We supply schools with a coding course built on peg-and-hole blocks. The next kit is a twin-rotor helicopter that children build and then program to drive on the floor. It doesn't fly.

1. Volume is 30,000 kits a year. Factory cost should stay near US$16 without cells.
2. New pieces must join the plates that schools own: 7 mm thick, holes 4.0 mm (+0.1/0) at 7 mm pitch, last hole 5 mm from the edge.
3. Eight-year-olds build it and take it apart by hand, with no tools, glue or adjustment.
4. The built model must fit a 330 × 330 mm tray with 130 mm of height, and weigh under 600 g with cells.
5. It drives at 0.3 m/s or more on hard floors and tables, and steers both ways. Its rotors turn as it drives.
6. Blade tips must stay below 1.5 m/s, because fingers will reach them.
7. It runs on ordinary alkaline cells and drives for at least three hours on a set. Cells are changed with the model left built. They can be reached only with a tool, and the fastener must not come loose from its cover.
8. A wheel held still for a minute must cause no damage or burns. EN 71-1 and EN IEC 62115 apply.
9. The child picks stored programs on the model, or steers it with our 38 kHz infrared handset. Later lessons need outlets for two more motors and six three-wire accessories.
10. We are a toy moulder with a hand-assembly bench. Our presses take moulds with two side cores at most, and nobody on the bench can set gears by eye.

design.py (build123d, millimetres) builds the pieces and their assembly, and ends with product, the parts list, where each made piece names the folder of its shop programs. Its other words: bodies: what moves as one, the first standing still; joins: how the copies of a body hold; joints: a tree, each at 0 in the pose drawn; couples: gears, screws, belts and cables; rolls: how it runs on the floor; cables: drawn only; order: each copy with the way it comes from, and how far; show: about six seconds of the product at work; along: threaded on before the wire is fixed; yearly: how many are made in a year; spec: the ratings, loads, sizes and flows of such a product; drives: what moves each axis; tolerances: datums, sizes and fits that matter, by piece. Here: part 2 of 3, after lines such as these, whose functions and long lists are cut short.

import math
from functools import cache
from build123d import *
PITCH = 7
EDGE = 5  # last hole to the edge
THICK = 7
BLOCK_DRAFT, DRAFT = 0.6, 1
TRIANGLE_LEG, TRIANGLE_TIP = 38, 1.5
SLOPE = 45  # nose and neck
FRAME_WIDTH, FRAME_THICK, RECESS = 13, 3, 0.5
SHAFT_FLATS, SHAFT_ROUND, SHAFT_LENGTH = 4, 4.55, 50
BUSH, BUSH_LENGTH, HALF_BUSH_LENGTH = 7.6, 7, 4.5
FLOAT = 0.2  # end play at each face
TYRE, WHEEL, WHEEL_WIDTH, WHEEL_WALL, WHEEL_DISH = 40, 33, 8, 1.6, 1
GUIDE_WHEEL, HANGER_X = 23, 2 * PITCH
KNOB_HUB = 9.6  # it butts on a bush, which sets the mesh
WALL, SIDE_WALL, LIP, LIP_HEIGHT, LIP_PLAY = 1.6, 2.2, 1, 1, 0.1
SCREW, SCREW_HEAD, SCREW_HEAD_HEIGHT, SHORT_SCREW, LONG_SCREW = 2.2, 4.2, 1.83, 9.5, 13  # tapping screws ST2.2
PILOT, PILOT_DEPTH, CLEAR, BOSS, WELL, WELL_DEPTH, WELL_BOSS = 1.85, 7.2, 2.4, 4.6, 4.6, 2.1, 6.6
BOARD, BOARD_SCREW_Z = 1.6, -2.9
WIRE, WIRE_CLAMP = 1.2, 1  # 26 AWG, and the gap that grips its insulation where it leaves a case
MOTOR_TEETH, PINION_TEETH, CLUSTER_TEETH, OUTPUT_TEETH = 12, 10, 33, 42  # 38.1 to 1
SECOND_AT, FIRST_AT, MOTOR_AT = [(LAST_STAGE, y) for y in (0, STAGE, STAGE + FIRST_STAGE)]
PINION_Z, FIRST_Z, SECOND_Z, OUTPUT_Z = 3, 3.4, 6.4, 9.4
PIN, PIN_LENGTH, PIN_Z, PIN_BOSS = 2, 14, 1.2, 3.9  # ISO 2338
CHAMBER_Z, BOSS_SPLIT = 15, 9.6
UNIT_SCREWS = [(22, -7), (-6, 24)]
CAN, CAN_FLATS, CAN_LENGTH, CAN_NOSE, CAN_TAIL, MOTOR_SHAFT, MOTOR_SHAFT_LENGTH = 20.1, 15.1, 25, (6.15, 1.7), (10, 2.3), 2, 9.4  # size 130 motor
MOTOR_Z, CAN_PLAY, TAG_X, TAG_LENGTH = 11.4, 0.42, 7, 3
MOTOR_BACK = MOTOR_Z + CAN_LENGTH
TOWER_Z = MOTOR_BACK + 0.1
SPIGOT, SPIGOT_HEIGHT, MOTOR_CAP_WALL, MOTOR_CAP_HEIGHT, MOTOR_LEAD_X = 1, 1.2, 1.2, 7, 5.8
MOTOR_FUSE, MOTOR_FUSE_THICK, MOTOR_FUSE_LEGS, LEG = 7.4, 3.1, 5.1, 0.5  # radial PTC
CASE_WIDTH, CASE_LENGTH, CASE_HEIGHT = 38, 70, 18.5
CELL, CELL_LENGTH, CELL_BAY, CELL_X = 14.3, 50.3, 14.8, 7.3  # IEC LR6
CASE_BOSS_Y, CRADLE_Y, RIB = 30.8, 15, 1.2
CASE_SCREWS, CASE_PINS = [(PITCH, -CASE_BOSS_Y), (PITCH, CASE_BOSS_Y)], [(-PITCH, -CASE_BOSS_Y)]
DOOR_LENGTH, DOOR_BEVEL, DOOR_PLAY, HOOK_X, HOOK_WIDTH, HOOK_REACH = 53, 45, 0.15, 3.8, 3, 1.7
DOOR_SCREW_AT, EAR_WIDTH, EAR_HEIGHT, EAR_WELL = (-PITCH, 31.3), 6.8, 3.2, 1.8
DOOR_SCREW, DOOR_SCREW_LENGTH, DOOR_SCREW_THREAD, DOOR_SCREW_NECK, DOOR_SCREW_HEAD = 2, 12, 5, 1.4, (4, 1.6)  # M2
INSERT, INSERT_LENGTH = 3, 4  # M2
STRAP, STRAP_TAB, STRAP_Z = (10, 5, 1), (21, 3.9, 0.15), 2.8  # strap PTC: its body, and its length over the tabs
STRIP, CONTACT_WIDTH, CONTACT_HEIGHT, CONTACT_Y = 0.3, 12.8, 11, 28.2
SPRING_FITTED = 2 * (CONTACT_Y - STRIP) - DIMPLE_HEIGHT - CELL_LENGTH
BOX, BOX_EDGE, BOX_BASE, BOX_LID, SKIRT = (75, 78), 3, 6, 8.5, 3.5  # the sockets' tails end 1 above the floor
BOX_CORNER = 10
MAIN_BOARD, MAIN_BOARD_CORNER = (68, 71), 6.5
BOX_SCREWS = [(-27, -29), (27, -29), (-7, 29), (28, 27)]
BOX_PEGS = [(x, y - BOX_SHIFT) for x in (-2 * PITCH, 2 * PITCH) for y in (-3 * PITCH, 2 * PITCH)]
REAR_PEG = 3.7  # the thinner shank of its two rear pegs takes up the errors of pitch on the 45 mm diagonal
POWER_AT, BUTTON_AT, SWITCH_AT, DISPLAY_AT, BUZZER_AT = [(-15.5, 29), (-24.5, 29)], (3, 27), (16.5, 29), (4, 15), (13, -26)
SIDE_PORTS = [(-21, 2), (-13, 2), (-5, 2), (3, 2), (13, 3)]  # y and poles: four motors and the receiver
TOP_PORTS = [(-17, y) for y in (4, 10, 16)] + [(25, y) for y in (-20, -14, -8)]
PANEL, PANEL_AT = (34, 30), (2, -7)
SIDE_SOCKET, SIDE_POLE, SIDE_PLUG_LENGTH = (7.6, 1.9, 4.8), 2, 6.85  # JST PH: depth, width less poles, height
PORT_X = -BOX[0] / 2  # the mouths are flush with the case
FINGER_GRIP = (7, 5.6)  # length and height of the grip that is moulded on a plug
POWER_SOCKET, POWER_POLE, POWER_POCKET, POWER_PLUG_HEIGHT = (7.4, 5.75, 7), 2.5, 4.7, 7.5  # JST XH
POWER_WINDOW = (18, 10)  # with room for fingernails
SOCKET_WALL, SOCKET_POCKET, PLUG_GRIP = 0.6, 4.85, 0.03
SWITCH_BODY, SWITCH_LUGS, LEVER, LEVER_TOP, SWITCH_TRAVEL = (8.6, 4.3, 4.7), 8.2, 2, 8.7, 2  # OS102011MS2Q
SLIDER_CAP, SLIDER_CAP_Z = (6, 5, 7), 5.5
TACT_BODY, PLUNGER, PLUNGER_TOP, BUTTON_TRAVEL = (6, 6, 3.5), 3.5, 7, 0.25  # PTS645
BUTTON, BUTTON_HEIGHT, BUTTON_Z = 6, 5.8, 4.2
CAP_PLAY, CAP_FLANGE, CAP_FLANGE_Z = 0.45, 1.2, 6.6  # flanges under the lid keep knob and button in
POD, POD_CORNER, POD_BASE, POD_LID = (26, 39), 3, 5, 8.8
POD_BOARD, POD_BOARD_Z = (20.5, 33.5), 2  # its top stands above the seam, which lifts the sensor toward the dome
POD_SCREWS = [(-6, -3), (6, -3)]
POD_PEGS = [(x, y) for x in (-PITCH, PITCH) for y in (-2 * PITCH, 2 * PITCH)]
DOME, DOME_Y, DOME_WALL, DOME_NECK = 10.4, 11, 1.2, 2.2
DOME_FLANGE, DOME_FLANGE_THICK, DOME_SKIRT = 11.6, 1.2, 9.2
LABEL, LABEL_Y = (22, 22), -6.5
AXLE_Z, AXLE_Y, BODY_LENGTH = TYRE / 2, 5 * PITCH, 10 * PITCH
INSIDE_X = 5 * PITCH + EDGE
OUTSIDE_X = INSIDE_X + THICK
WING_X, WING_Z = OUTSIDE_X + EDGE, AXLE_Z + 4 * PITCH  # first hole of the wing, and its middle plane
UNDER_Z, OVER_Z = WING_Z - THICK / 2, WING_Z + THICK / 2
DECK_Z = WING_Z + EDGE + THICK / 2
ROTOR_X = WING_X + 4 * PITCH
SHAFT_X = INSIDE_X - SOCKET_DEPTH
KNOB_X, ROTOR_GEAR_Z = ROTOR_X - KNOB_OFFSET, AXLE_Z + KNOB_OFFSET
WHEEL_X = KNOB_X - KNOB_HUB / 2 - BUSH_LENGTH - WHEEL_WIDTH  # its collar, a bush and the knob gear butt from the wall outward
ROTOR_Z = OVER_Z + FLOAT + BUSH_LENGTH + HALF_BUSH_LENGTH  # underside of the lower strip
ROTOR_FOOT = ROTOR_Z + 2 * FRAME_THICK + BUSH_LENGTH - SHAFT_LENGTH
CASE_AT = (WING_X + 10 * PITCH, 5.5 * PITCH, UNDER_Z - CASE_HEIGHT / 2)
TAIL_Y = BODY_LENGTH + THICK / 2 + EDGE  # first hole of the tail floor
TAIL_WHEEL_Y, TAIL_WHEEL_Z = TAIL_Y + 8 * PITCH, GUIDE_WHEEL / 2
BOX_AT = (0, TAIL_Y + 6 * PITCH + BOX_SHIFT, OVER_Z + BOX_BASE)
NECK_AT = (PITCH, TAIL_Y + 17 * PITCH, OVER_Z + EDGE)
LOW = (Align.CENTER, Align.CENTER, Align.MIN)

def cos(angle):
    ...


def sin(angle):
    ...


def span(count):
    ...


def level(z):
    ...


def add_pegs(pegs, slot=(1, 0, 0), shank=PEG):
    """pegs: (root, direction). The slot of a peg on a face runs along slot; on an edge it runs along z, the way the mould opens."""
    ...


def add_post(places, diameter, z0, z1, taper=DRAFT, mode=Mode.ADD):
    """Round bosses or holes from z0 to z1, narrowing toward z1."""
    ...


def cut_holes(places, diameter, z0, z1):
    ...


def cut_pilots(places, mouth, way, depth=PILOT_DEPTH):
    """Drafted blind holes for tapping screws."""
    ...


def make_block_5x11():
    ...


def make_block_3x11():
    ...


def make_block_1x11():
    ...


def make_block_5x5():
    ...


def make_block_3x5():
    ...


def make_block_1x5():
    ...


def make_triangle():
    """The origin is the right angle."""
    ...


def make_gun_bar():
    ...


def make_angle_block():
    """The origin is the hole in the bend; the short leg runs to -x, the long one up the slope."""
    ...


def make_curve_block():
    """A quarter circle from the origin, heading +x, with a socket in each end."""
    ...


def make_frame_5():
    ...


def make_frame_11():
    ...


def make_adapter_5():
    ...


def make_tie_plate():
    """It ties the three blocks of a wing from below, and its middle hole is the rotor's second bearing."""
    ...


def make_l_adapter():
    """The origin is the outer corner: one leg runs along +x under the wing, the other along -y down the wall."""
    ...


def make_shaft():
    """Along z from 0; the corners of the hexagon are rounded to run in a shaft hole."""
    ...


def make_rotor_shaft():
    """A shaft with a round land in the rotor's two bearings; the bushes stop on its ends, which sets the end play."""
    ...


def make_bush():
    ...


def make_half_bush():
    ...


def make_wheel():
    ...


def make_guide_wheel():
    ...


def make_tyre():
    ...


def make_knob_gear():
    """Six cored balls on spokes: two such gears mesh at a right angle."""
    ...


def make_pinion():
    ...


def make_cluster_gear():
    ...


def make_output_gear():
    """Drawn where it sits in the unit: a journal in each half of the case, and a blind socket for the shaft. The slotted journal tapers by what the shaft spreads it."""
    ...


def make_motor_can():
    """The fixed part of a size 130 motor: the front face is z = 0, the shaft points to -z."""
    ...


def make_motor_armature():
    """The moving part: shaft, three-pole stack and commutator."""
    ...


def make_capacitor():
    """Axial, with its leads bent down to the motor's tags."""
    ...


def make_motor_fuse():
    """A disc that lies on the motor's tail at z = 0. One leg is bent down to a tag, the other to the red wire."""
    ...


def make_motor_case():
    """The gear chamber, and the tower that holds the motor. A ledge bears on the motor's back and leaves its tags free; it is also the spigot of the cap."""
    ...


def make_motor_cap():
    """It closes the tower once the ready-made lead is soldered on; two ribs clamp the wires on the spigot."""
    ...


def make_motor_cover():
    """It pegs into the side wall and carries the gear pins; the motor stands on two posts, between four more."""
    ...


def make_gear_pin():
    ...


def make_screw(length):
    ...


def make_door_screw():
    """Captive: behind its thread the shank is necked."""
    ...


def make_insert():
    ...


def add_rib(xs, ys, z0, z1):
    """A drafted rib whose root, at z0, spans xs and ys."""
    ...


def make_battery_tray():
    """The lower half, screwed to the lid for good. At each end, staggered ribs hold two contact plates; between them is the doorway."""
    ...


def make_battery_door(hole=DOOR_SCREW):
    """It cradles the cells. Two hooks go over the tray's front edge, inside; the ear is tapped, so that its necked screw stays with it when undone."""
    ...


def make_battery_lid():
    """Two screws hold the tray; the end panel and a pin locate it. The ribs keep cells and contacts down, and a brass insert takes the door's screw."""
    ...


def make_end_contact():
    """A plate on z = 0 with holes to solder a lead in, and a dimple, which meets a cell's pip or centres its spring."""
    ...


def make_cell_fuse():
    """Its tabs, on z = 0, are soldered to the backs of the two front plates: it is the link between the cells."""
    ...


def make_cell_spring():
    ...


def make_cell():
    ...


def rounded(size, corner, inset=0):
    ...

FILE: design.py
def shell_room(size, corner, height, edge):
    """The inside of a half case: a lid (height above the seam) has a rebate for the lip of its base (height below)."""
    with BuildPart() as part:
        extrude(rounded(size, corner, SIDE_WALL), height - math.copysign(WALL, height), taper=DRAFT)
        fillet(part.faces().sort_by(Axis.Z)[-1 if height > 0 else 0].edges(), max(edge - WALL, 0.5))
        if height > 0:
            extrude(rounded(size, corner, SIDE_WALL - LIP - LIP_PLAY), LIP_HEIGHT + LIP_PLAY)
    return part.part


def shell(size, corner, height, edge):
    with BuildPart() as part:
        extrude(rounded(size, corner), height, taper=DRAFT)
        fillet(part.faces().sort_by(Axis.Z)[-1 if height > 0 else 0].edges(), edge)
        add(shell_room(size, corner, height, edge), mode=Mode.SUBTRACT)
        if height < 0:
            extrude(rounded(size, corner, SIDE_WALL - LIP), LIP_HEIGHT)
            extrude(rounded(size, corner, SIDE_WALL), LIP_HEIGHT, mode=Mode.SUBTRACT)
    return part.part


def add_base_fittings(depth, screws, pegs):
    add_post(screws, WELL_BOSS, WALL / 2 - depth, -BOARD, taper=0)
    cut_holes(screws, WELL, -depth, BOARD_SCREW_Z)
    cut_holes(screws, CLEAR, -depth, depth)
    add_pegs([((x, y, -depth), (0, 0, -1)) for x, y in pegs])


def add_lid_bosses(height, screws, board_z=0):
    add_post(screws, BOSS + 0.2, height - WALL / 2, board_z)
    cut_pilots(screws, board_z, 1, PILOT_DEPTH - board_z)


def socket_width(poles):
    return SIDE_SOCKET[1] + poles * SIDE_POLE


def side_notches():
    """The ways for the plugs, open toward the seam."""
    with BuildPart() as part:
        for y, poles in SIDE_PORTS:
            add_rib((-BOX[0] / 2 - 1, -BOX[0] / 2 + SIDE_WALL + 1), (y - socket_width(poles) / 2 - 0.2, y + socket_width(poles) / 2 + 0.2), 0, SIDE_SOCKET[2] + 0.3)
    return part.part


def make_controller_base():
    """Four pegs hold it on the tail floor; a skirt hangs from each side."""
    with BuildPart() as part:
        add(shell(BOX, BOX_CORNER, -BOX_BASE, 0.3))
        for side in (1, -1):
            add_rib((side * (BOX[0] / 2 - 0.45), side * (BOX[0] / 2 - 0.45 - RIB)), (BOX_CORNER - BOX[1] / 2 - 1, BOX[1] / 2 - BOX_CORNER + 1), 0.1 - BOX_BASE, -BOX_BASE - SKIRT)
        add_base_fittings(BOX_BASE, BOX_SCREWS, BOX_PEGS[::2])
        add_pegs([((x, y, -BOX_BASE), (0, 0, -1)) for x, y in BOX_PEGS[1::2]], shank=REAR_PEG)
        add_post([(0, -10), (0, 10), (BUTTON_AT[0] + 6, BUTTON_AT[1] - 5), (-28, -1)], 2.4, -BOX_BASE + WALL, -BOARD, taper=0)  # props under the board
        add(side_notches(), mode=Mode.SUBTRACT)
    return part.part


def make_controller_lid():
    with BuildPart() as part:
        add(shell(BOX, BOX_CORNER, BOX_LID, BOX_EDGE))
        add_lid_bosses(BOX_LID, BOX_SCREWS)
        add(side_notches(), mode=Mode.SUBTRACT)
        with BuildSketch(level(BOX_LID)):
            with Locations(PANEL_AT):
                RectangleRounded(PANEL[0] - 8, PANEL[1] - 4, 2)
        extrude(amount=-0.3, mode=Mode.SUBTRACT)
        with BuildSketch(level(BOX_LID)):
            with Locations((Vector(POWER_AT[0]) + Vector(POWER_AT[1])) / 2):
                RectangleRounded(*POWER_WINDOW, 1.5)
            with Locations(BUTTON_AT):
                Circle(BUTTON / 2 + CAP_PLAY)
            with Locations(SWITCH_AT):
                RectangleRounded(SLIDER_CAP[0] + SWITCH_TRAVEL + 2 * CAP_PLAY, SLIDER_CAP[1] + 2 * CAP_PLAY, 0.8)
            with Locations(DISPLAY_AT):
                RectangleRounded(7.4, 10.5, 0.3)
            with Locations(*TOP_PORTS):
                RectangleRounded(8.6, 3.4, 0.5)
            with Locations(BUZZER_AT), GridLocations(3, 3, 3, 2):
                Circle(0.75)
        extrude(amount=-WALL, mode=Mode.SUBTRACT)
    return part.part


def board(size, corner, screws):
    with BuildPart() as part:
        extrude(rounded(size, corner), BOARD)
        cut_holes(screws, CLEAR, 0, BOARD)
    return part.part


def make_main_board():
    with BuildPart() as part:
        add(board(MAIN_BOARD, MAIN_BOARD_CORNER, BOX_SCREWS))
        cut_holes([(SWITCH_AT[0] + k * SWITCH_LUGS / 2, SWITCH_AT[1]) for k in (1, -1)], 1.5, 0, BOARD)
    return part.part


def make_receiver_board():
    return board(POD_BOARD, 1, POD_SCREWS)


def make_side_socket(poles):
    """JST PH, side entry, on z = 0: the mouth is x = 0 and looks to -x; the slot in its roof is the key."""
    depth, width, height = SIDE_SOCKET[0], socket_width(poles), SIDE_SOCKET[2]
    with BuildPart() as part:
        Box(depth, width, height, align=(Align.MIN, Align.CENTER, Align.MIN))
        with Locations((0, 0, height / 2)):
            Box(2 * SOCKET_POCKET, width - 2 * SOCKET_WALL, height - 2 * SOCKET_WALL, mode=Mode.SUBTRACT)
        with Locations((0, 0, height)):
            Box(SOCKET_POCKET, 1.4, 2 * SOCKET_WALL + 0.2, mode=Mode.SUBTRACT)
    return part.part


def make_side_plug(poles):
    """JST PH, with a ridged grip moulded over its back and its wires."""
    width, height = socket_width(poles) - 2 * SOCKET_WALL + PLUG_GRIP, SIDE_SOCKET[2] - 2 * SOCKET_WALL + PLUG_GRIP
    back, along = SOCKET_POCKET - SIDE_PLUG_LENGTH, (Align.MIN, Align.CENTER, Align.CENTER)
    with BuildPart() as part:
        with Locations((back - FINGER_GRIP[0], 0, SIDE_SOCKET[2] / 2)):
            Box(FINGER_GRIP[0] + 1, socket_width(poles) + 0.5, FINGER_GRIP[1], align=along)
        fillet(part.edges().filter_by(Axis.X), 0.8)
        with Locations(*[(back - k * FINGER_GRIP[0] / 4, 0, (SIDE_SOCKET[2] + side * FINGER_GRIP[1]) / 2) for k in (1, 2, 3) for side in (1, -1)]):
            Cylinder(0.5, 2 * width, rotation=(90, 0, 0), mode=Mode.SUBTRACT)
        with Locations((back, 0, SIDE_SOCKET[2] / 2)):
            Box(SIDE_PLUG_LENGTH, width, height, align=along)
            Box(SOCKET_POCKET / 2 - back - 0.2, 1.2, SIDE_SOCKET[2] / 2, align=(Align.MIN, Align.CENTER, Align.MIN))
    return part.part


def make_power_socket():
    """JST XH, top entry; the slot in one wall is the key."""
    width, depth, height = POWER_SOCKET
    with BuildPart() as part:
        Box(width, depth, height, align=LOW)
        with Locations((0, 0, height)):
            Box(width - 2 * SOCKET_WALL, depth - 2 * SOCKET_WALL, 2 * POWER_POCKET, mode=Mode.SUBTRACT)
        with Locations((0, depth / 2, height)):
            Box(1.4, 2 * SOCKET_WALL + 0.2, POWER_POCKET, mode=Mode.SUBTRACT)
    return part.part


def make_power_plug():
    width, depth, height = POWER_SOCKET
    with BuildPart() as part:
        with Locations((0, 0, height - POWER_POCKET)):
            Box(width - 2 * SOCKET_WALL + PLUG_GRIP, depth - 2 * SOCKET_WALL + PLUG_GRIP, POWER_PLUG_HEIGHT, align=LOW)
        with Locations((0, 0, height - POWER_POCKET + POWER_PLUG_HEIGHT - 0.4)):
            Box(width - 0.1, depth - 0.1, 0.8)
        with Locations((0, 0, height - POWER_POCKET / 2 + 0.2)):
            Box(1.2, depth / 2, POWER_POCKET / 2, align=(Align.CENTER, Align.MIN, Align.MIN))
    return part.part


def make_switch_body():
    with BuildPart() as part:
        Box(*SWITCH_BODY, align=LOW)
        with Locations((0, 0, 1.5)):
            Box(2 * LEVER + SWITCH_TRAVEL, LEVER + 1.1, 2.1, align=LOW, mode=Mode.SUBTRACT)
            Box(LEVER + SWITCH_TRAVEL + 0.2, LEVER + 0.1, SWITCH_BODY[2], align=LOW, mode=Mode.SUBTRACT)
    return part.part


def make_switch_slider():
    with BuildPart() as part:
        with Locations((0, 0, 1.5)):
            Box(2 * LEVER, LEVER + 1, 2.1, align=LOW)
            Box(LEVER, LEVER, LEVER_TOP - 1.5, align=LOW)
    return part.part


def make_switch_knob():
    with BuildPart() as part:
        loft([rounded(SLIDER_CAP, 1.5), Pos(0, 0, SLIDER_CAP[2]) * rounded(SLIDER_CAP, 1.5, 0.15)])
        fillet(part.faces().sort_by(Axis.Z)[-1].edges(), 0.6)
        extrude(rounded(SLIDER_CAP, 1.5, -CAP_FLANGE), CAP_FLANGE_Z - SLIDER_CAP_Z)
        Box(LEVER - 0.04, LEVER - 0.04, LEVER_TOP - SLIDER_CAP_Z, align=LOW, mode=Mode.SUBTRACT)
        add_post([(0, 0)], LEVER - 0.3, 0, SLIDER_CAP[2] - WALL, mode=Mode.SUBTRACT)
    return part.part


def make_button_body():
    with BuildPart() as part:
        Box(*TACT_BODY, align=LOW)
        cut_holes([(0, 0)], PLUNGER + 1.1, 1.5 - BUTTON_TRAVEL, 2.5)
        cut_holes([(0, 0)], PLUNGER + 0.1, 2.5, TACT_BODY[2])
    return part.part


def make_button_plunger():
    with BuildPart() as part:
        add_post([(0, 0)], PLUNGER + 1, 1.5, 2.5, taper=0)
        add_post([(0, 0)], PLUNGER, 2.5, PLUNGER_TOP, taper=0)
    return part.part


def make_button_cap():
    with BuildPart() as part:
        add_post([(0, 0)], BUTTON, 0, BUTTON_HEIGHT, taper=DRAFT)
        fillet(part.faces().sort_by(Axis.Z)[-1].edges(), 0.8)
        add_post([(0, 0)], BUTTON + 2 * CAP_FLANGE, 0, CAP_FLANGE_Z - BUTTON_Z)
        cut_holes([(0, 0)], PLUNGER - 0.05, 0, PLUNGER_TOP - BUTTON_Z)
        cut_holes([(0, 0)], PLUNGER - 0.8, 0, BUTTON_HEIGHT - WALL)
    return part.part


def pod_notch():
    """The way for the receiver's lead, which the lid's rim clamps in it."""
    with BuildPart() as part:
        with Locations((0, -POD[1] / 2 + SIDE_WALL / 2, -WIRE_CLAMP)):
            Box(3 * WIRE + 0.4, SIDE_WALL + 2, WIRE_CLAMP + LIP_HEIGHT, align=LOW)
    return part.part


def make_receiver_base():
    with BuildPart() as part:
        add(shell(POD, POD_CORNER, -POD_BASE, 1))
        add_post(POD_SCREWS, BOSS + 0.2, -BOARD, POD_BOARD_Z - BOARD)
        add_base_fittings(POD_BASE, POD_SCREWS, POD_PEGS)
        add(pod_notch(), mode=Mode.SUBTRACT)
    return part.part


def make_receiver_lid():
    with BuildPart() as part:
        add(shell(POD, POD_CORNER, POD_LID, 1))
        add_lid_bosses(POD_LID, POD_SCREWS, POD_BOARD_Z)
        cut_holes([(0, DOME_Y)], DOME - 0.05, POD_LID - WALL, POD_LID)
        with BuildSketch(level(POD_LID)):
            with Locations((0, LABEL_Y)):
                RectangleRounded(*LABEL, 1.5)
        extrude(amount=-0.3, mode=Mode.SUBTRACT)
    return part.part


def make_dome():
    """The infrared window; its flange, under z = 0, lies inside the lid, and its skirt stands on the board, round the sensor."""
    outer, neck, flange, foot = DOME / 2, DOME_NECK, -DOME_FLANGE_THICK, POD_BOARD_Z + WALL - POD_LID + 0.05
    with BuildPart() as part:
        with BuildSketch(Plane.XZ):
            with Locations((0, neck)):
                Circle(outer)
                Circle(outer - DOME_WALL, mode=Mode.SUBTRACT)
                Rectangle(DOME, DOME, align=(Align.MIN, Align.MIN), mode=Mode.INTERSECT)
            Polygon(
                (DOME_SKIRT / 2 + 0.08, foot), (DOME_FLANGE / 2 - 0.08, foot), (DOME_FLANGE / 2, flange), (DOME_FLANGE / 2 - 0.05, 0), (outer, 0), (outer, neck),
                (outer - DOME_WALL, neck), (outer - DOME_WALL + 0.05, -0.6), (DOME_SKIRT / 2, flange), align=None,
            )
        revolve(axis=Axis.Z)
    return part.part


# Places


def seat(origin, x, y):
    """The place of a piece whose own x and y point along x and y."""
    return Plane(origin, x_dir=x, z_dir=Vector(x).cross(Vector(y))).location


def flip(vector):
    x, y, z = Vector(vector)
    return Vector(-x, y, z)


def pair(origin, x, y):
    """Right and left place of a piece that is alike on both faces."""
    return [seat(origin, x, y), seat(flip(origin), flip(x), flip(y))]


def pair_on(origin, x, z):
    """Right and left place of a piece that has a top and an underside."""
    return [Plane(origin, x_dir=x, z_dir=z).location, Plane(flip(origin), x_dir=flip(x), z_dir=flip(z)).location]


def meshed(turn, teeth, toward, pinion=PINION_TEETH):
    """The turn of a pinion that meshes with a wheel, which is itself turned by turn and sees the pinion at the angle toward."""
    return toward + 180 + 180 / pinion - (turn - toward) * teeth / pinion


def point(place, *local):
    return [round(v, 2) for v in (place * Pos(*local)).position]


X, Y, Z = Vector(1, 0, 0), Vector(0, 1, 0), Vector(0, 0, 1)
UP_SLOPE, OFF_SLOPE = Vector(0, cos(SLOPE), sin(SLOPE)), Vector(0, -sin(SLOPE), cos(SLOPE))
NOSE_CORNER = Vector(2 * PITCH, -THICK / 2, AXLE_Z - EDGE)
NOSE_AT = Vector(0, NOSE_CORNER.Y - TRIANGLE_LEG / 2, NOSE_CORNER.Z + TRIANGLE_LEG / 2) + OFF_SLOPE * THICK / 2
HEAD_AT = Vector(0, *NECK_AT[1:]) + UP_SLOPE * 3 * PITCH + OFF_SLOPE * (EDGE + THICK / 2)
HORN_AT = HEAD_AT + UP_SLOPE * 2 * PITCH
UNITS = [seat((INSIDE_X, AXLE_Y, AXLE_Z), -Y, Z), seat((-INSIDE_X, AXLE_Y, AXLE_Z), Y, Z)]
AXLES = pair_on((0, AXLE_Y, AXLE_Z), Y, X)
ROTORS = pair_on((ROTOR_X, AXLE_Y, 0), X, Z)
TAIL_AXLES = pair_on((0, TAIL_WHEEL_Y, TAIL_WHEEL_Z), Y, X)
REAR_WALL = seat((0, BODY_LENGTH, AXLE_Z + 2 * PITCH), X, -Z)
TAIL_BRACKETS = pair((2 * PITCH, TAIL_Y - EDGE, UNDER_Z), Y, Z)  # they carry the tail when the model is lifted
WING_BRACKETS = pair((OUTSIDE_X, PITCH, UNDER_Z), X, Z)
REAR_BRACKETS = pair((OUTSIDE_X, 9 * PITCH, UNDER_Z), X, Z)  # they carry the battery cases
SLITS = [Rot(0, 0, 120), Rot(0, 0, -60)]  # the bushes on the rotors have their slits toward the tail
CASES = [Pos(CASE_AT), Pos(flip(CASE_AT))]
BAYS = [p * seat((k * CELL_X, k * (STRIP - CONTACT_Y), 0), X, -Z * k) for p in CASES for k in (1, -1)]  # z runs from minus to plus
CONTROLLER = Pos(BOX_AT)
RECEIVER = seat(HEAD_AT + OFF_SLOPE * (THICK / 2 + POD_BASE), X, UP_SLOPE)
SECOND_TURN = meshed(0, OUTPUT_TEETH, 0)
FIRST_TURN = meshed(SECOND_TURN, CLUSTER_TEETH, 90)
MOTOR_TURN = meshed(FIRST_TURN, CLUSTER_TEETH, 90, MOTOR_TEETH)
PORTS = [CONTROLLER * Pos(PORT_X, y, 0) for y, poles in SIDE_PORTS]
SWITCH_ON = CONTROLLER * Pos(SWITCH_AT[0] + SWITCH_TRAVEL / 2, SWITCH_AT[1], 0)

if __name__ == "__main__":
    b511, b311, b111, b55, b35, b15 = make_block_5x11(), make_block_3x11(), make_block_1x11(), make_block_5x5(), make_block_3x5(), make_block_1x5()
    triangle, gun, angle_block, curve, l_adapter = make_triangle(), make_gun_bar(), make_angle_block(), make_curve_block(), make_l_adapter()
    frame_5, frame_11, adapter_5 = make_frame_5(), make_frame_11(), make_adapter_5()
    shaft, rotor_shaft, full_bush, half_bush, road_wheel, tyre, knob_gear = make_shaft(), make_rotor_shaft(), make_bush(), make_half_bush(), make_wheel(), make_tyre(), make_knob_gear()
    motor_case, motor_cover, pinion, cluster, output = make_motor_case(), make_motor_cover(), make_pinion(), make_cluster_gear(), make_output_gear()
    can, armature, capacitor, pin, short_screw, long_screw = make_motor_can(), make_motor_armature(), make_capacitor(), make_gear_pin(), make_screw(SHORT_SCREW), make_screw(LONG_SCREW)
    motor_cap, motor_fuse, tie_plate, door, door_screw, insert = make_motor_cap(), make_motor_fuse(), make_tie_plate(), make_battery_door(), make_door_screw(), make_insert()
    tray, battery_lid, end_contact, cell_fuse, spring, cell = make_battery_tray(), make_battery_lid(), make_end_contact(), make_cell_fuse(), make_cell_spring(), make_cell()
    motor_socket, motor_plug, power_socket, power_plug = make_side_socket(2), make_side_plug(2), make_power_socket(), make_power_plug()
    assembly = Compound(children=[
        *[p * b511 for p in pair((INSIDE_X + THICK / 2, AXLE_Y, AXLE_Z + 2 * PITCH), Y, -Z)],  # Blue block 5x11
        seat((0, AXLE_Y, DECK_Z), Y, X) * b511,  # Blue block 5x11-3
        REAR_WALL * b511,  # Blue block 5x11-4
        seat((0, 0, AXLE_Z + 3 * PITCH), X, -Z) * b311,  # Blue block 3x11-1
        *[p * b311 for p in pair((WING_X + 5 * PITCH, 8 * PITCH, WING_Z), -X, Y)],  # Blue block 3x11
        seat((0, 0, AXLE_Z), X, -Z) * b111,  # Red block 1x11-1
        *[seat((x, AXLE_Y, DECK_Z), Y, X) * b111 for x in (4 * PITCH, -4 * PITCH)],  # Red block 1x11
        *[p * triangle for p in pair(NOSE_CORNER, Z, -Y)],  # Purple triangle
        *[p * triangle for p in pair((WING_X + 8 * PITCH - EDGE, AXLE_Y + EDGE, WING_Z), X, -Y)],  # Purple triangle
        seat(NOSE_AT, X, -UP_SLOPE) * b55,  # Green block 5x5-1
        *[p * gun for p in pair(NOSE_AT + X * (span(5) + THICK) / 2, -UP_SLOPE, OFF_SLOPE)],  # Gun bar
        *[p * b35 for k in (1, 5) for p in pair((WING_X + k * PITCH, 3 * PITCH, WING_Z), Y, X)],  # Green block 3x5
        seat((0, NOSE_CORNER.Y - EDGE - 2 * PITCH, NOSE_CORNER.Z - THICK / 2), X, -Y) * b35,  # Green block 3x5-5
        *[p * b35 for p in pair((HANGER_X, TAIL_WHEEL_Y, UNDER_Z - span(5) / 2), Z, Y)],  # Sky block 3x5
        *[p * frame_5 for p in pair((WING_X + 3 * PITCH, PITCH - EDGE - FRAME_THICK / 2, WING_Z), X, Z)],  # Frame 5
        *[p * l_adapter for p in WING_BRACKETS + TAIL_BRACKETS + REAR_BRACKETS],  # L adapter
        *[p * tie_plate for p in pair_on((ROTOR_X, AXLE_Y, UNDER_Z), X, -Z)],  # Tie plate
        seat((0, TAIL_Y + 5 * PITCH, WING_Z), -Y, X) * b511,  # Grey block 5x11-1
        *[p * b111 for p in pair((PITCH, TAIL_Y + 13 * PITCH, UNDER_Z - EDGE), Y, Z)],  # Grey block 1x11
        seat((0, TAIL_Y + 16 * PITCH, WING_Z), Y, X) * b55,  # Grey block 5x5-1
        *[p * angle_block for p in pair(NECK_AT, Y, Z)],  # Angle block
        *[seat(HEAD_AT + UP_SLOPE * k * PITCH, X, -UP_SLOPE) * b15 for k in (2, -2)],  # Green block 1x5
        *[p * curve for p in pair(HORN_AT + X * span(5) / 2, X, UP_SLOPE)],  # Curve block
        *[p * Pos(0, 0, SHAFT_X) * shaft for p in AXLES],  # Shaft
        *[p * Pos(0, 0, ROTOR_FOOT) * rotor_shaft for p in ROTORS],  # Rotor shaft
        TAIL_AXLES[0] * Pos(0, 0, -SHAFT_LENGTH / 2) * shaft,  # Shaft-3
        *[p * Pos(0, 0, WHEEL_X + WHEEL_WIDTH / 2) * road_wheel for p in AXLES],  # Wheel
        *[p * Pos(0, 0, WHEEL_X + WHEEL_WIDTH / 2) * tyre for p in AXLES],  # Tyre
        TAIL_AXLES[0] * make_guide_wheel(),  # Guide wheel-1
        *[p * Pos(0, 0, KNOB_X) * knob_gear for p in AXLES],  # Knob gear
        *[p * Pos(0, 0, ROTOR_GEAR_Z) * knob_gear for p in ROTORS],  # Knob gear
        *[p * Pos(0, 0, WHEEL_X + WHEEL_WIDTH) * full_bush for p in AXLES],  # Orange bush
        *[p * Pos(0, 0, z) * slit * full_bush for z in (OVER_Z + FLOAT, ROTOR_Z + 2 * FRAME_THICK) for p, slit in zip(ROTORS, SLITS)],  # Red bush
        *[p * Pos(0, 0, KNOB_X + KNOB_HUB / 2) * full_bush for p in AXLES],  # Grey bush
        *[p * Pos(0, 0, z) * slit * half_bush for z in (ROTOR_Z - HALF_BUSH_LENGTH, ROTOR_GEAR_Z + KNOB_HUB / 2) for p, slit in zip(ROTORS, SLITS)],  # Red half bush
        *[p * Pos(0, 0, ROTOR_Z + (k + 0.5) * FRAME_THICK) * Rot(0, 0, 90 * k) * frame_11 for k in (0, 1) for p in ROTORS],  # Frame 11
        *[p * Pos(k * 5 * PITCH, 0, ROTOR_Z + FRAME_THICK) * adapter_5 for p in ROTORS for k in (1, -1)],  # Blue adapter 5
        *[p * Pos(0, k * 5 * PITCH, ROTOR_Z + 2 * FRAME_THICK) * Rot(0, 0, 90) * adapter_5 for p in ROTORS for k in (1, -1)],  # Red adapter 5
        *[p * motor_cover for p in UNITS],  # Motor cover
        *[p * motor_case for p in UNITS],  # Motor case
        *[p * Pos(*at, PIN_Z) * pin for p in UNITS for at in (FIRST_AT, SECOND_AT)],  # Gear pin
        *[p * Pos(*at, z) * Rot(0, 0, turn) * cluster for p in UNITS for at, z, turn in ((FIRST_AT, FIRST_Z, FIRST_TURN), (SECOND_AT, SECOND_Z, SECOND_TURN))],  # Cluster gear
        *[p * output for p in UNITS],  # Output gear
        *[p * Pos(*MOTOR_AT, PINION_Z) * Rot(0, 0, MOTOR_TURN) * pinion for p in UNITS],  # Pinion
        *[p * Pos(*MOTOR_AT, MOTOR_Z) * can for p in UNITS],  # Motor can
        *[p * Pos(*MOTOR_AT, MOTOR_Z) * armature for p in UNITS],  # Motor armature
        *[p * Pos(MOTOR_AT[0], MOTOR_AT[1] + 6.2, MOTOR_BACK + TAG_LENGTH - 0.5) * capacitor for p in UNITS],  # Capacitor
        *[p * Pos(*MOTOR_AT, MOTOR_BACK + CAN_TAIL[1]) * motor_fuse for p in UNITS],  # Motor fuse
        *[p * Pos(*MOTOR_AT, TOWER_Z) * motor_cap for p in UNITS],  # Motor cap
        *[p * Pos(*at, CHAMBER_Z + WALL) * long_screw for p in UNITS for at in UNIT_SCREWS],  # Long screw
        *[p * tray for p in CASES],  # Battery tray
        *[p * battery_lid for p in CASES],  # Battery lid
        *[p * seat((x, CONTACT_Y, 0), X, Z) * end_contact for p in CASES for x in (CELL_X, -CELL_X)],  # End contact
        *[p * seat((x, -CONTACT_Y, 0), -X, Z) * end_contact for p in CASES for x in (CELL_X, -CELL_X)],  # End contact
        *[p * seat((0, -CONTACT_Y, STRAP_Z), X, Z) * cell_fuse for p in CASES],  # Cell fuse
        *[p * door for p in CASES],  # Battery door
        *[p * seat((*DOOR_SCREW_AT, 0), X, -Y) * insert for p in CASES],  # Insert
        *[p * seat((*DOOR_SCREW_AT, EAR_WELL - CASE_HEIGHT / 2), X, -Y) * door_screw for p in CASES],  # Door screw
        *[p * spring for p in BAYS],  # Cell spring
        *[p * Pos(0, 0, SPRING_FITTED) * cell for p in BAYS],  # Cell
        *[p * Pos(*at, CASE_HEIGHT / 2 - WELL_DEPTH) * short_screw for p in CASES for at in CASE_SCREWS],  # Short screw
        CONTROLLER * make_controller_base(),  # Controller base-1
        CONTROLLER * make_controller_lid(),  # Controller lid-1
        CONTROLLER * Pos(0, 0, -BOARD) * make_main_board(),  # Main board-1
        *[CONTROLLER * seat((*at, BOARD_SCREW_Z), X, -Y) * short_screw for at in BOX_SCREWS],  # Short screw

        *[p * motor_socket for p in PORTS[:4]],  # Motor socket
        *[p * motor_plug for p in PORTS[:2]],  # Motor plug
        PORTS[4] * make_side_socket(3),  # Receiver socket-1
        PORTS[4] * make_side_plug(3),  # Receiver plug-1
        *[CONTROLLER * Pos(*at, 0) * power_socket for at in POWER_AT],  # Power socket
        *[CONTROLLER * Pos(*at, 0) * power_plug for at in POWER_AT],  # Power plug
        CONTROLLER * Pos(*SWITCH_AT, 0) * make_switch_body(),  # Switch body-1
        SWITCH_ON * make_switch_slider(),  # Switch slider-1
        SWITCH_ON * Pos(0, 0, SLIDER_CAP_Z) * make_switch_knob(),  # Switch knob-1
        CONTROLLER * Pos(*BUTTON_AT, 0) * make_button_body(),  # Button body-1
        CONTROLLER * Pos(*BUTTON_AT, 0) * make_button_plunger(),  # Button plunger-1
        CONTROLLER * Pos(*BUTTON_AT, BUTTON_Z) * make_button_cap(),  # Button cap-1
        RECEIVER * make_receiver_base(),  # Receiver base-1
        RECEIVER * make_receiver_lid(),  # Receiver lid-1
        RECEIVER * Pos(0, 0, POD_BOARD_Z - BOARD) * make_receiver_board(),  # Receiver board-1
        RECEIVER * Pos(0, DOME_Y, POD_LID - WALL) * make_dome(),  # Dome-1
        *[RECEIVER * seat((*at, BOARD_SCREW_Z), X, -Y) * short_screw for at in POD_SCREWS],  # Short screw
    ])


# The product

BLUE, RED, GREEN, PURPLE, ORANGE, YELLOW, SKY = "#3a45a5", "#d8232a", "#1a9444", "#8a2590", "#e0661e", "#d9a21b", "#2f8fd8"
WHITE, PALE, GREY, BLACK = "#e6e4e4", "#c4c5c7", "#8b8c8e", "#26272b"


def moulded(folder, colour, material="ABS"):
    return {"folder": folder, "material": material, "finish": f"{colour} plastic"}


def bought(name, finish, material, grams):
    return {"bought": name, "finish": finish, "material": material, "grams": grams}


MOTOR = "brushed DC motor size 130, 6 V 0.9 A stall, 9000 rpm, knurled 2 mm shaft"
SWITCH, TACT = "slide switch SPDT OS102011MS2Q, 12 V 0.1 A, with detent", "tact switch PTS645, 6 x 6 x 7, with return dome"
PIECES = {
    "Blue block 5x11": moulded("block_5x11", BLUE),
    "Grey block 5x11": moulded("block_5x11", PALE),
    "Blue block 3x11": moulded("block_3x11", BLUE),
    "Red block 1x11": moulded("block_1x11", RED),
    "Grey block 1x11": moulded("block_1x11", PALE),
    "Green block 5x5": moulded("block_5x5", GREEN),
    "Grey block 5x5": moulded("block_5x5", PALE),
    "Green block 3x5": moulded("block_3x5", GREEN),
    "Sky block 3x5": moulded("block_3x5", SKY),
    "Green block 1x5": moulded("block_1x5", GREEN),
    "Purple triangle": moulded("triangle", PURPLE),
    "Gun bar": moulded("gun_bar", PURPLE),
    "Angle block": moulded("angle_block", YELLOW),
    "Curve block": moulded("curve_block", PALE),
    "Frame 5": moulded("frame_5", WHITE),
    "Frame 11": moulded("frame_11", WHITE),
    "Red adapter 5": moulded("adapter_5", RED),
    "Tie plate": moulded("tie_plate", ORANGE),
    "Blue adapter 5": moulded("adapter_5", BLUE),
    "L adapter": moulded("l_adapter", ORANGE),
    "Shaft": moulded("shaft", "#55565a", "acetal (POM)"),
    "Rotor shaft": moulded("rotor_shaft", PALE, "acetal (POM)"),
    "Red bush": moulded("bush", RED),
    "Grey bush": moulded("bush", "#66676a"),
    "Orange bush": moulded("bush", ORANGE),
    "Red half bush": moulded("half_bush", RED),
    "Wheel": moulded("wheel", ORANGE),
    "Tyre": {"folder": "tyre", "material": "rubber", "finish": "#5f6062 rubber"},
    "Guide wheel": moulded("guide_wheel", ORANGE),
    "Knob gear": moulded("knob_gear", ORANGE),
    "Motor case": moulded("motor_case", GREY),
    "Motor cover": moulded("motor_cover", GREY),
    "Motor cap": moulded("motor_cap", GREY),
    "Pinion": moulded("pinion", WHITE, "PA6"),
    "Cluster gear": moulded("cluster_gear", WHITE, "acetal (POM)"),
    "Output gear": moulded("output_gear", WHITE, "PA6"),
    "Gear pin": {"bought": "ISO2338 2x14"},
    "Motor can": bought(MOTOR, "zinc steel", "steel", 11),
    "Motor armature": bought(MOTOR, "copper", "steel", 6),
    "Capacitor": bought("ceramic capacitor 100 nF 50 V, axial", "#c8912f plastic", "ceramic", 0.1),
    "Motor fuse": bought("resettable PTC fuse MF-R030, radial, 0.3 A hold, 0.6 A trip, 60 V", "#d9b23a plastic", "epoxy", 0.3),
    "Long screw": {"bought": f"TAPPING {SCREW}x{LONG_SCREW}"},
    "Short screw": {"bought": f"TAPPING {SCREW}x{SHORT_SCREW}"},
    "Battery tray": moulded("battery_tray", GREY),
    "Battery lid": moulded("battery_lid", GREY),
    "Battery door": moulded("battery_door", GREY),
    "Door screw": {
        **bought(f"captive screw M{DOOR_SCREW}x{DOOR_SCREW_LENGTH}, pan head, cross recess, necked shank", "zinc steel", "steel", 0.3),
        "threads": [{"male": True, "d": DOOR_SCREW, "pitch": 0.4, "from": [0, 0, DOOR_SCREW_THREAD - DOOR_SCREW_LENGTH], "to": [0, 0, -DOOR_SCREW_LENGTH]}],
    },
    "Insert": {"bought": f"INSERT M{DOOR_SCREW}x{INSERT_LENGTH}"},
    "End contact": {"folder": "end_contact", "material": "brass C260", "finish": "nickel"},
    "Cell fuse": bought("resettable PTC fuse MF-S120, strap with nickel tabs, 1.2 A hold, 2.7 A trip, 15 V", "nickel", "nickel", 0.3),
    "Cell spring": {"folder": "cell_spring", "material": "spring steel", "finish": "nickel"},
    "Cell": {"bought": "CELL AA", "grams": 23},
    "Controller base": moulded("controller_base", PALE),
    "Controller lid": moulded("controller_lid", BLACK),
    "Main board": {"folder": "main_board", "material": "FR4", "finish": "green"},
    "Motor socket": bought("socket JST PH 2 pole, side entry, 2 A", "white plastic", "PA6", 0.2),
    "Motor plug": bought("plug JST PH 2 pole, 2 A, with moulded grip", "white plastic", "PA6", 0.4),
    "Receiver socket": bought("socket JST PH 3 pole, side entry, 2 A", "white plastic", "PA6", 0.3),
    "Receiver plug": bought("plug JST PH 3 pole, 2 A, with moulded grip", "white plastic", "PA6", 0.5),
    "Power socket": bought("socket JST XH 2 pole, top entry, 3 A", f"{ORANGE} plastic", "PA6", 0.4),
    "Power plug": bought("plug JST XH 2 pole, 3 A", f"{ORANGE} plastic", "PA6", 0.2),
    "Switch body": bought(SWITCH, "zinc steel", "steel", 0.5),
    "Switch slider": bought(SWITCH, "black plastic", "PA6", 0.1),
    "Switch knob": moulded("switch_knob", ORANGE),
    "Button body": bought(TACT, "black plastic", "PA6", 0.2),
    "Button plunger": bought(TACT, "black plastic", "PA6", 0.1),
    "Button cap": moulded("button_cap", GREY),
    "Receiver base": moulded("receiver_base", GREY),
    "Receiver lid": moulded("receiver_lid", "#b4b6ba"),
    "Receiver board": {"folder": "receiver_board", "material": "FR4", "finish": "green"},
    "Dome": moulded("dome", "#0c0c0e", "PC"),
}

SIDES = [("right", 1, 1), ("left", 2, -1)]  # name, number of its copies, sign of x


def copies(piece, *numbers):
    return [f"{piece}-{n}" for n in numbers]


def joined(one, *others, how="press"):
    return [[one, other, how] for other in others]


def put(what, way=None, travel=25):
    step = {"put": [what] if isinstance(what, str) else what}
    return step if way is None else {**step, "from": [round(v, 4) for v in way], "travel": travel}


def group(name, *steps):
    return {"group": name, "steps": list(steps)}


def hinge(name, at, axis):
    return {"name": name, "type": "hinge", "on": "frame", "moves": name, "at": at, "axis": axis}


def lead(colour, *points):
    """A wire on the frame, drawn smoothly through its points."""
    points = [Vector(*p) for p in points]
    ways = [((p - points[max(k - 1, 0)]).normalized() if k else Vector()) + ((points[k + 1] - p).normalized() if k + 1 < len(points) else Vector()) for k, p in enumerate(points)]
    return {"d": WIRE, "finish": f"{colour} plastic", "through": [["frame", [round(v, 2) for v in p], [round(v, 3) for v in w.normalized()]] for p, w in zip(points, ways)]}


BODIES = {"frame": [], "tail wheel": ["Shaft-3", "Guide wheel-1"], "switch": ["Switch slider-1", "Switch knob-1"], "button": ["Button plunger-1", "Button cap-1"]}
JOINTS = [
    hinge("tail wheel", [0, TAIL_WHEEL_Y, TAIL_WHEEL_Z], [1, 0, 0]),
    {"name": "switch", "type": "slide", "on": "frame", "moves": "switch", "at": point(SWITCH_ON, 0, 0, 2.5), "axis": [1, 0, 0], "range": [-SWITCH_TRAVEL, 0], "holds_by": ["Switch slider-1", "Switch body-1"]},
    {"name": "button", "type": "slide", "on": "frame", "moves": "button", "at": point(CONTROLLER, *BUTTON_AT, 2), "axis": [0, 0, -1], "range": [0, BUTTON_TRAVEL], "holds_by": ["Button plunger-1", "Button body-1"]},
]
JOINS = [
    *joined("Blue block 3x11-1", *copies("Blue block 5x11", 1, 2, 3), *copies("Red block 1x11", 2, 3), *copies("Purple triangle", 1, 2)),
    *joined("Blue block 5x11-4", *copies("Blue block 5x11", 1, 2, 3), *copies("Red block 1x11", 2, 3), *copies("L adapter", 3, 4), "Grey block 5x11-1"),
    *joined("Red block 1x11-1", *copies("Blue block 5x11", 1, 2), *copies("Purple triangle", 1, 2)),
    *joined("Green block 5x5-1", *copies("Purple triangle", 1, 2), *copies("Gun bar", 1, 2)),
    *joined("Green block 3x5-5", *copies("Purple triangle", 1, 2)),
    *joined("Grey block 5x11-1", *copies("Sky block 3x5", 1, 2), *copies("Grey block 1x11", 1, 2), *copies("L adapter", 3, 4), "Controller base-1"),
    *joined("Grey block 5x5-1", *copies("Grey block 1x11", 1, 2), *copies("Angle block", 1, 2)),
    *joined("Green block 1x5-1", *copies("Angle block", 1, 2), *copies("Curve block", 1, 2), "Receiver base-1"),
    *joined("Green block 1x5-2", *copies("Angle block", 1, 2), "Receiver base-1"),
    *joined(*BODIES["tail wheel"]),
    *joined("Main board-1", *copies("Motor socket", 1, 2, 3, 4), *copies("Power socket", 1, 2), "Receiver socket-1", "Switch body-1", "Button body-1", how="solder"),
    *[[f"{kind} plug-{n}", f"{kind} socket-{n}", "press"] for kind, n in (("Motor", 1), ("Motor", 2), ("Power", 1), ("Power", 2), ("Receiver", 1))],  # each holds by its contacts and a small detent, and pulls out by hand
    *joined("Dome-1", "Receiver lid-1"),
    *joined(*BODIES["switch"]),
    *joined(*BODIES["button"]),
]
COUPLES, DRIVES, ORDER, WING_STEPS = [], [], [], []
SUPPLY, EFFICIENCY = 6, 0.73  # volts of the cells, efficiency of three stages
MOTOR_STALL, MOTOR_AMPS, MOTOR_RPM = 0.0034, 0.9, 9000  # N m and A stalled, and free speed, at 6 V
RATED_AMPS, IDLE_AMPS = 0.28, 0.07  # a little under what a motor's fuse holds, and what the bare motor takes
SUPPLY_OHMS, BRANCH_OHMS = 1.3, 1.4  # fresh cells, fuses, leads and MOSFETs; a bridge and a motor's own fuse
STALL_AMPS = SUPPLY / (SUPPLY / MOTOR_AMPS + SUPPLY_OHMS + BRANCH_OHMS)
FREE_RPM = MOTOR_RPM * (1 - IDLE_AMPS * (2 * SUPPLY_OHMS + BRANCH_OHMS) / SUPPLY)
RATIO = CLUSTER_TEETH / MOTOR_TEETH * CLUSTER_TEETH / PINION_TEETH * OUTPUT_TEETH / PINION_TEETH
TORQUE_PER_AMP = MOTOR_STALL / MOTOR_AMPS * RATIO * EFFICIENCY  # at the wheel
for (side, n, sign), unit in zip(SIDES, UNITS):
    one, two = 2 * n - 1, 2 * n
    wall, inner, outer, back = f"Blue block 5x11-{n}", f"Green block 3x5-{n}", f"Green block 3x5-{n + 2}", f"Blue block 3x11-{n + 1}"
    on_axle = [f"{piece}-{n}" for piece in ("Wheel", "Orange bush", "Knob gear", "Grey bush")]
    under, over, strips = [f"Red half bush-{n + 2}", f"Knob gear-{n + 2}"], [f"Red bush-{n}", f"Red half bush-{n}"], copies("Frame 11", n, n + 2)
    top, tie, brackets = f"Red bush-{n + 2}", f"Tie plate-{n}", copies("L adapter", n, n + 4)
    blue, red = copies("Blue adapter 5", one, two), copies("Red adapter 5", one, two)
    plus, minus, *link = copies("End contact", one, two, one + 4, two + 4)
    BODIES[f"{side} wheel"] = [f"Shaft-{n}", f"Output gear-{n}", f"Tyre-{n}", *on_axle]
    BODIES[f"{side} rotor"] = [f"Rotor shaft-{n}", *under, *over, *strips, top, *blue, *red]
    BODIES[f"{side} second gear"], BODIES[f"{side} first gear"] = [f"Cluster gear-{two}"], [f"Cluster gear-{one}"]
    BODIES[f"{side} motor"] = [f"Motor armature-{n}", f"Pinion-{n}"]
    JOINTS += [
        hinge(f"{side} wheel", [sign * (INSIDE_X + THICK / 2), AXLE_Y, AXLE_Z], [1, 0, 0]),
        hinge(f"{side} rotor", [sign * ROTOR_X, AXLE_Y, WING_Z], [0, 0, 1]),
        hinge(f"{side} second gear", point(unit, *SECOND_AT, SECOND_Z + 3), [1, 0, 0]),
        hinge(f"{side} first gear", point(unit, *FIRST_AT, FIRST_Z + 3), [1, 0, 0]),
        hinge(f"{side} motor", point(unit, *MOTOR_AT, MOTOR_Z), [1, 0, 0]),
    ]
    COUPLES += [
        {"follows": f"{side} rotor", "drive": f"{side} wheel", "ratio": sign, "between": copies("Knob gear", n + 2, n)},
        {"follows": f"{side} second gear", "drive": f"{side} wheel", "ratio": -OUTPUT_TEETH / PINION_TEETH, "between": [f"Cluster gear-{two}", f"Output gear-{n}"]},
        {"follows": f"{side} first gear", "drive": f"{side} second gear", "ratio": -CLUSTER_TEETH / PINION_TEETH, "between": copies("Cluster gear", one, two)},
        {"follows": f"{side} motor", "drive": f"{side} first gear", "ratio": -CLUSTER_TEETH / MOTOR_TEETH, "between": [f"Pinion-{n}", f"Cluster gear-{one}"]},
    ]
    DRIVES.append({"joint": f"{side} wheel", "by": [f"Motor can-{n}", f"Motor armature-{n}"], "rated": round(TORQUE_PER_AMP * RATED_AMPS, 3), "peak": round(TORQUE_PER_AMP * STALL_AMPS, 3), "speed": int(6 * FREE_RPM / RATIO), "brake": False})
    JOINS += [
        *joined(wall, f"Motor cover-{n}", inner, back, *brackets),
        *joined(inner, brackets[0], f"Frame 5-{n}", tie),
        *joined(outer, f"Frame 5-{n}", tie),
        *joined(back, brackets[1], tie, f"Battery lid-{n}"),
        *joined(f"Purple triangle-{n + 2}", f"Battery lid-{n}"),
        *joined(f"Motor cover-{n}", *copies("Gear pin", one, two)),
        *joined(f"Motor armature-{n}", f"Pinion-{n}"),
        *joined(f"Motor can-{n}", f"Capacitor-{n}", f"Motor fuse-{n}", how="solder"),
        *joined(f"Motor case-{n}", f"Motor cap-{n}", how="weld"),  # ultrasonically
        *joined(f"Battery lid-{n}", f"Insert-{n}"),
        *joined(f"Cell fuse-{n}", *link, how="solder"),
        *joined(link[0], f"Cell spring-{one}", how="solder"),
        *joined(minus, f"Cell spring-{two}", how="solder"),
        *joined(f"Shaft-{n}", f"Output gear-{n}", *on_axle),
        *joined(f"Wheel-{n}", f"Tyre-{n}"),  # stretched on by 2.5%
        *joined(f"Rotor shaft-{n}", *under, *over, top),
        *joined(f"Frame 11-{n}", *blue),
        *joined(f"Frame 11-{n + 2}", *red),
    ]
    out, inward = X * sign, X * -sign
    hooks = point(CASES[n - 1], 0, -DOOR_LENGTH / 2, WALL - CASE_HEIGHT / 2)
    ORDER += [
        group(f"{side} motor", put([f"Motor can-{n}", f"Motor armature-{n}"]), put(f"Pinion-{n}", out)),
        group(
            f"{side} motor unit", put(f"Motor cover-{n}"), put(copies("Gear pin", one, two), inward), put(f"Cluster gear-{one}", inward), put(f"Cluster gear-{two}", inward),
            put(f"Output gear-{n}", inward), put(f"@{side} motor", inward), put(f"Motor case-{n}", inward, 45), put(copies("Long screw", one, two), inward, 40),
            put(f"Motor fuse-{n}", inward), put(f"Capacitor-{n}", inward), put(f"Motor cap-{n}", inward),
        ),
        group(f"{side} wheel", put(f"Wheel-{n}"), put(f"Tyre-{n}", out)),
        group(f"{side} wall", put(wall), put(f"@{side} motor unit", inward), put(f"Shaft-{n}", out), put(f"@{side} wheel", out, 40), *[put(piece, out, 30) for piece in on_axle[1:]]),
        group(f"{side} link", put(f"Cell fuse-{n}"), put(link, Y), put(f"Cell spring-{one}", Y)),
        group(f"{side} minus contact", put(minus), put(f"Cell spring-{two}", -Y)),
        group(f"{side} battery lid", put(f"Battery lid-{n}"), put(f"Insert-{n}", -Z)),
        group(
            f"{side} battery case", put(f"Battery tray-{n}"), put(plus, Z), put(f"@{side} minus contact", Z), put(f"@{side} link", Z), put(f"@{side} battery lid", Z), put(copies("Short screw", one, two), Z),
            *[{"put": [f"Cell-{k}"], "path": [[0, way, 0], [0, 0, -25]]} for k, way in ((one, -0.9), (two, 0.9))],  # each goes in against its spring
            {"put": [f"Battery door-{n}"], "turn": {"at": hooks, "axis": [-1, 0, 0], "angle": 12}, "path": [[0, 4 * cos(12), -4 * sin(12)], [0, 0, -25]]}, put(f"Door screw-{n}", -Z),
        ),
        group(
            f"{side} wing", put(outer), put(tie, -Z), put(inner, Z), put(back, Z), put(brackets, -Z), put(f"Frame 5-{n}", -Y), put(f"@{side} battery case", -Z),
            put(f"Purple triangle-{n + 2}", Z), put(f"Rotor shaft-{n}", Z, 35), *[put(piece, -Z) for piece in under], *[put(piece, Z, 30) for piece in (*over, *strips, top)], put(blue + red, Z),
        ),
    ]
    WING_STEPS.append(put(f"@{side} wing", out, 80))
ORDER += [
    group("nose", put("Green block 3x5-5"), put(copies("Purple triangle", 1, 2), Z), put("Green block 5x5-1", OFF_SLOPE), put("Gun bar-1", X), put("Gun bar-2", -X)),
    group(
        "tail", put("Grey block 5x11-1"), put(copies("Grey block 1x11", 1, 2), -Z), put("Grey block 5x5-1", Z), put(copies("Sky block 3x5", 1, 2) + copies("L adapter", 3, 4), -Z),
        put("Guide wheel-1", -Z, 30), put("Shaft-3", X, 50),
    ),
    group(
        "main board", put("Main board-1"), put([*copies("Motor socket", 1, 2, 3, 4), *copies("Power socket", 1, 2), "Receiver socket-1"], Z),
        put(["Switch body-1", "Switch slider-1"], Z), put(["Button body-1", "Button plunger-1"], Z), put(["Switch knob-1", "Button cap-1"], Z),
    ),
    group("controller", put("Controller base-1"), put("@main board", Z), put("Controller lid-1", Z), put(copies("Short screw", 5, 6, 7, 8), -Z)),
    group("receiver", put("Receiver lid-1"), put("Dome-1", -OFF_SLOPE), put("Receiver board-1", -OFF_SLOPE), put("Receiver base-1", -OFF_SLOPE), put(copies("Short screw", 9, 10), -OFF_SLOPE)),
    put("@left wall"),
    put(["Blue block 3x11-1", "Red block 1x11-1", "Blue block 5x11-4"], X),
    put("@right wall", X, 50),
    put("@nose", -Y),
    put(["Blue block 5x11-3", *copies("Red block 1x11", 2, 3)], Z),
    put("@tail", Y),
    *WING_STEPS,
    put("@controller", Z),
    put(copies("Angle block", 1, 2), Z),
    put(copies("Green block 1x5", 1, 2), OFF_SLOPE),
    put("Curve block-1", X),
    put("Curve block-2", -X),
    put("@receiver", OFF_SLOPE),
    put([*copies("Motor plug", 1, 2), "Receiver plug-1"], -X, 15),
    put(copies("Power plug", 1, 2), Z, 15),
]


def into_port(port, pole):
    """The last stretch of a wire, up the far side of the controller and into one pole of a plug."""
    back, high = SOCKET_POCKET - SIDE_PLUG_LENGTH - FINGER_GRIP[0], SIDE_SOCKET[2] / 2
    return [point(PORTS[port], back - out, pole, high - down) for out, down in ((7, 6.5), (6, 3), (3.5, 0.7), (0, 0))]


def motor_lead(k, pole):
    """From the fuse (pole 1) or a tag, through the cap's clamp, under the rear wall, to the plug."""
    x, y, z = MOTOR_AT[0] + pole * MOTOR_LEAD_X, MOTOR_AT[1], TOWER_Z + SPIGOT_HEIGHT + WIRE_CLAMP / 2
    start = (x, y - MOTOR_FUSE_LEGS / 2, z) if pole > 0 else (x - 0.3, y, z)
    side, low = 1 - 2 * k, AXLE_Z - EDGE - WIRE
    down, lane, end = point(UNITS[k], x, y - 14, z), side * 2 + 0.7 * pole, into_port(1 - k, -pole * SIDE_POLE / 2)
    return lead(
        "red" if pole > 0 else "black", point(UNITS[k], *start), point(UNITS[k], x, y - 6, z), point(UNITS[k], x, y - 10.5, z), down, (lane, down[1] + 3, low + 4), (lane, down[1] + 8, low),
        (lane, BODY_LENGTH + 6, low), (lane - 12, end[0][1] - 8, AXLE_Z + 4), (end[0][0] + 6, end[0][1], UNDER_Z - 5), *end,
    )
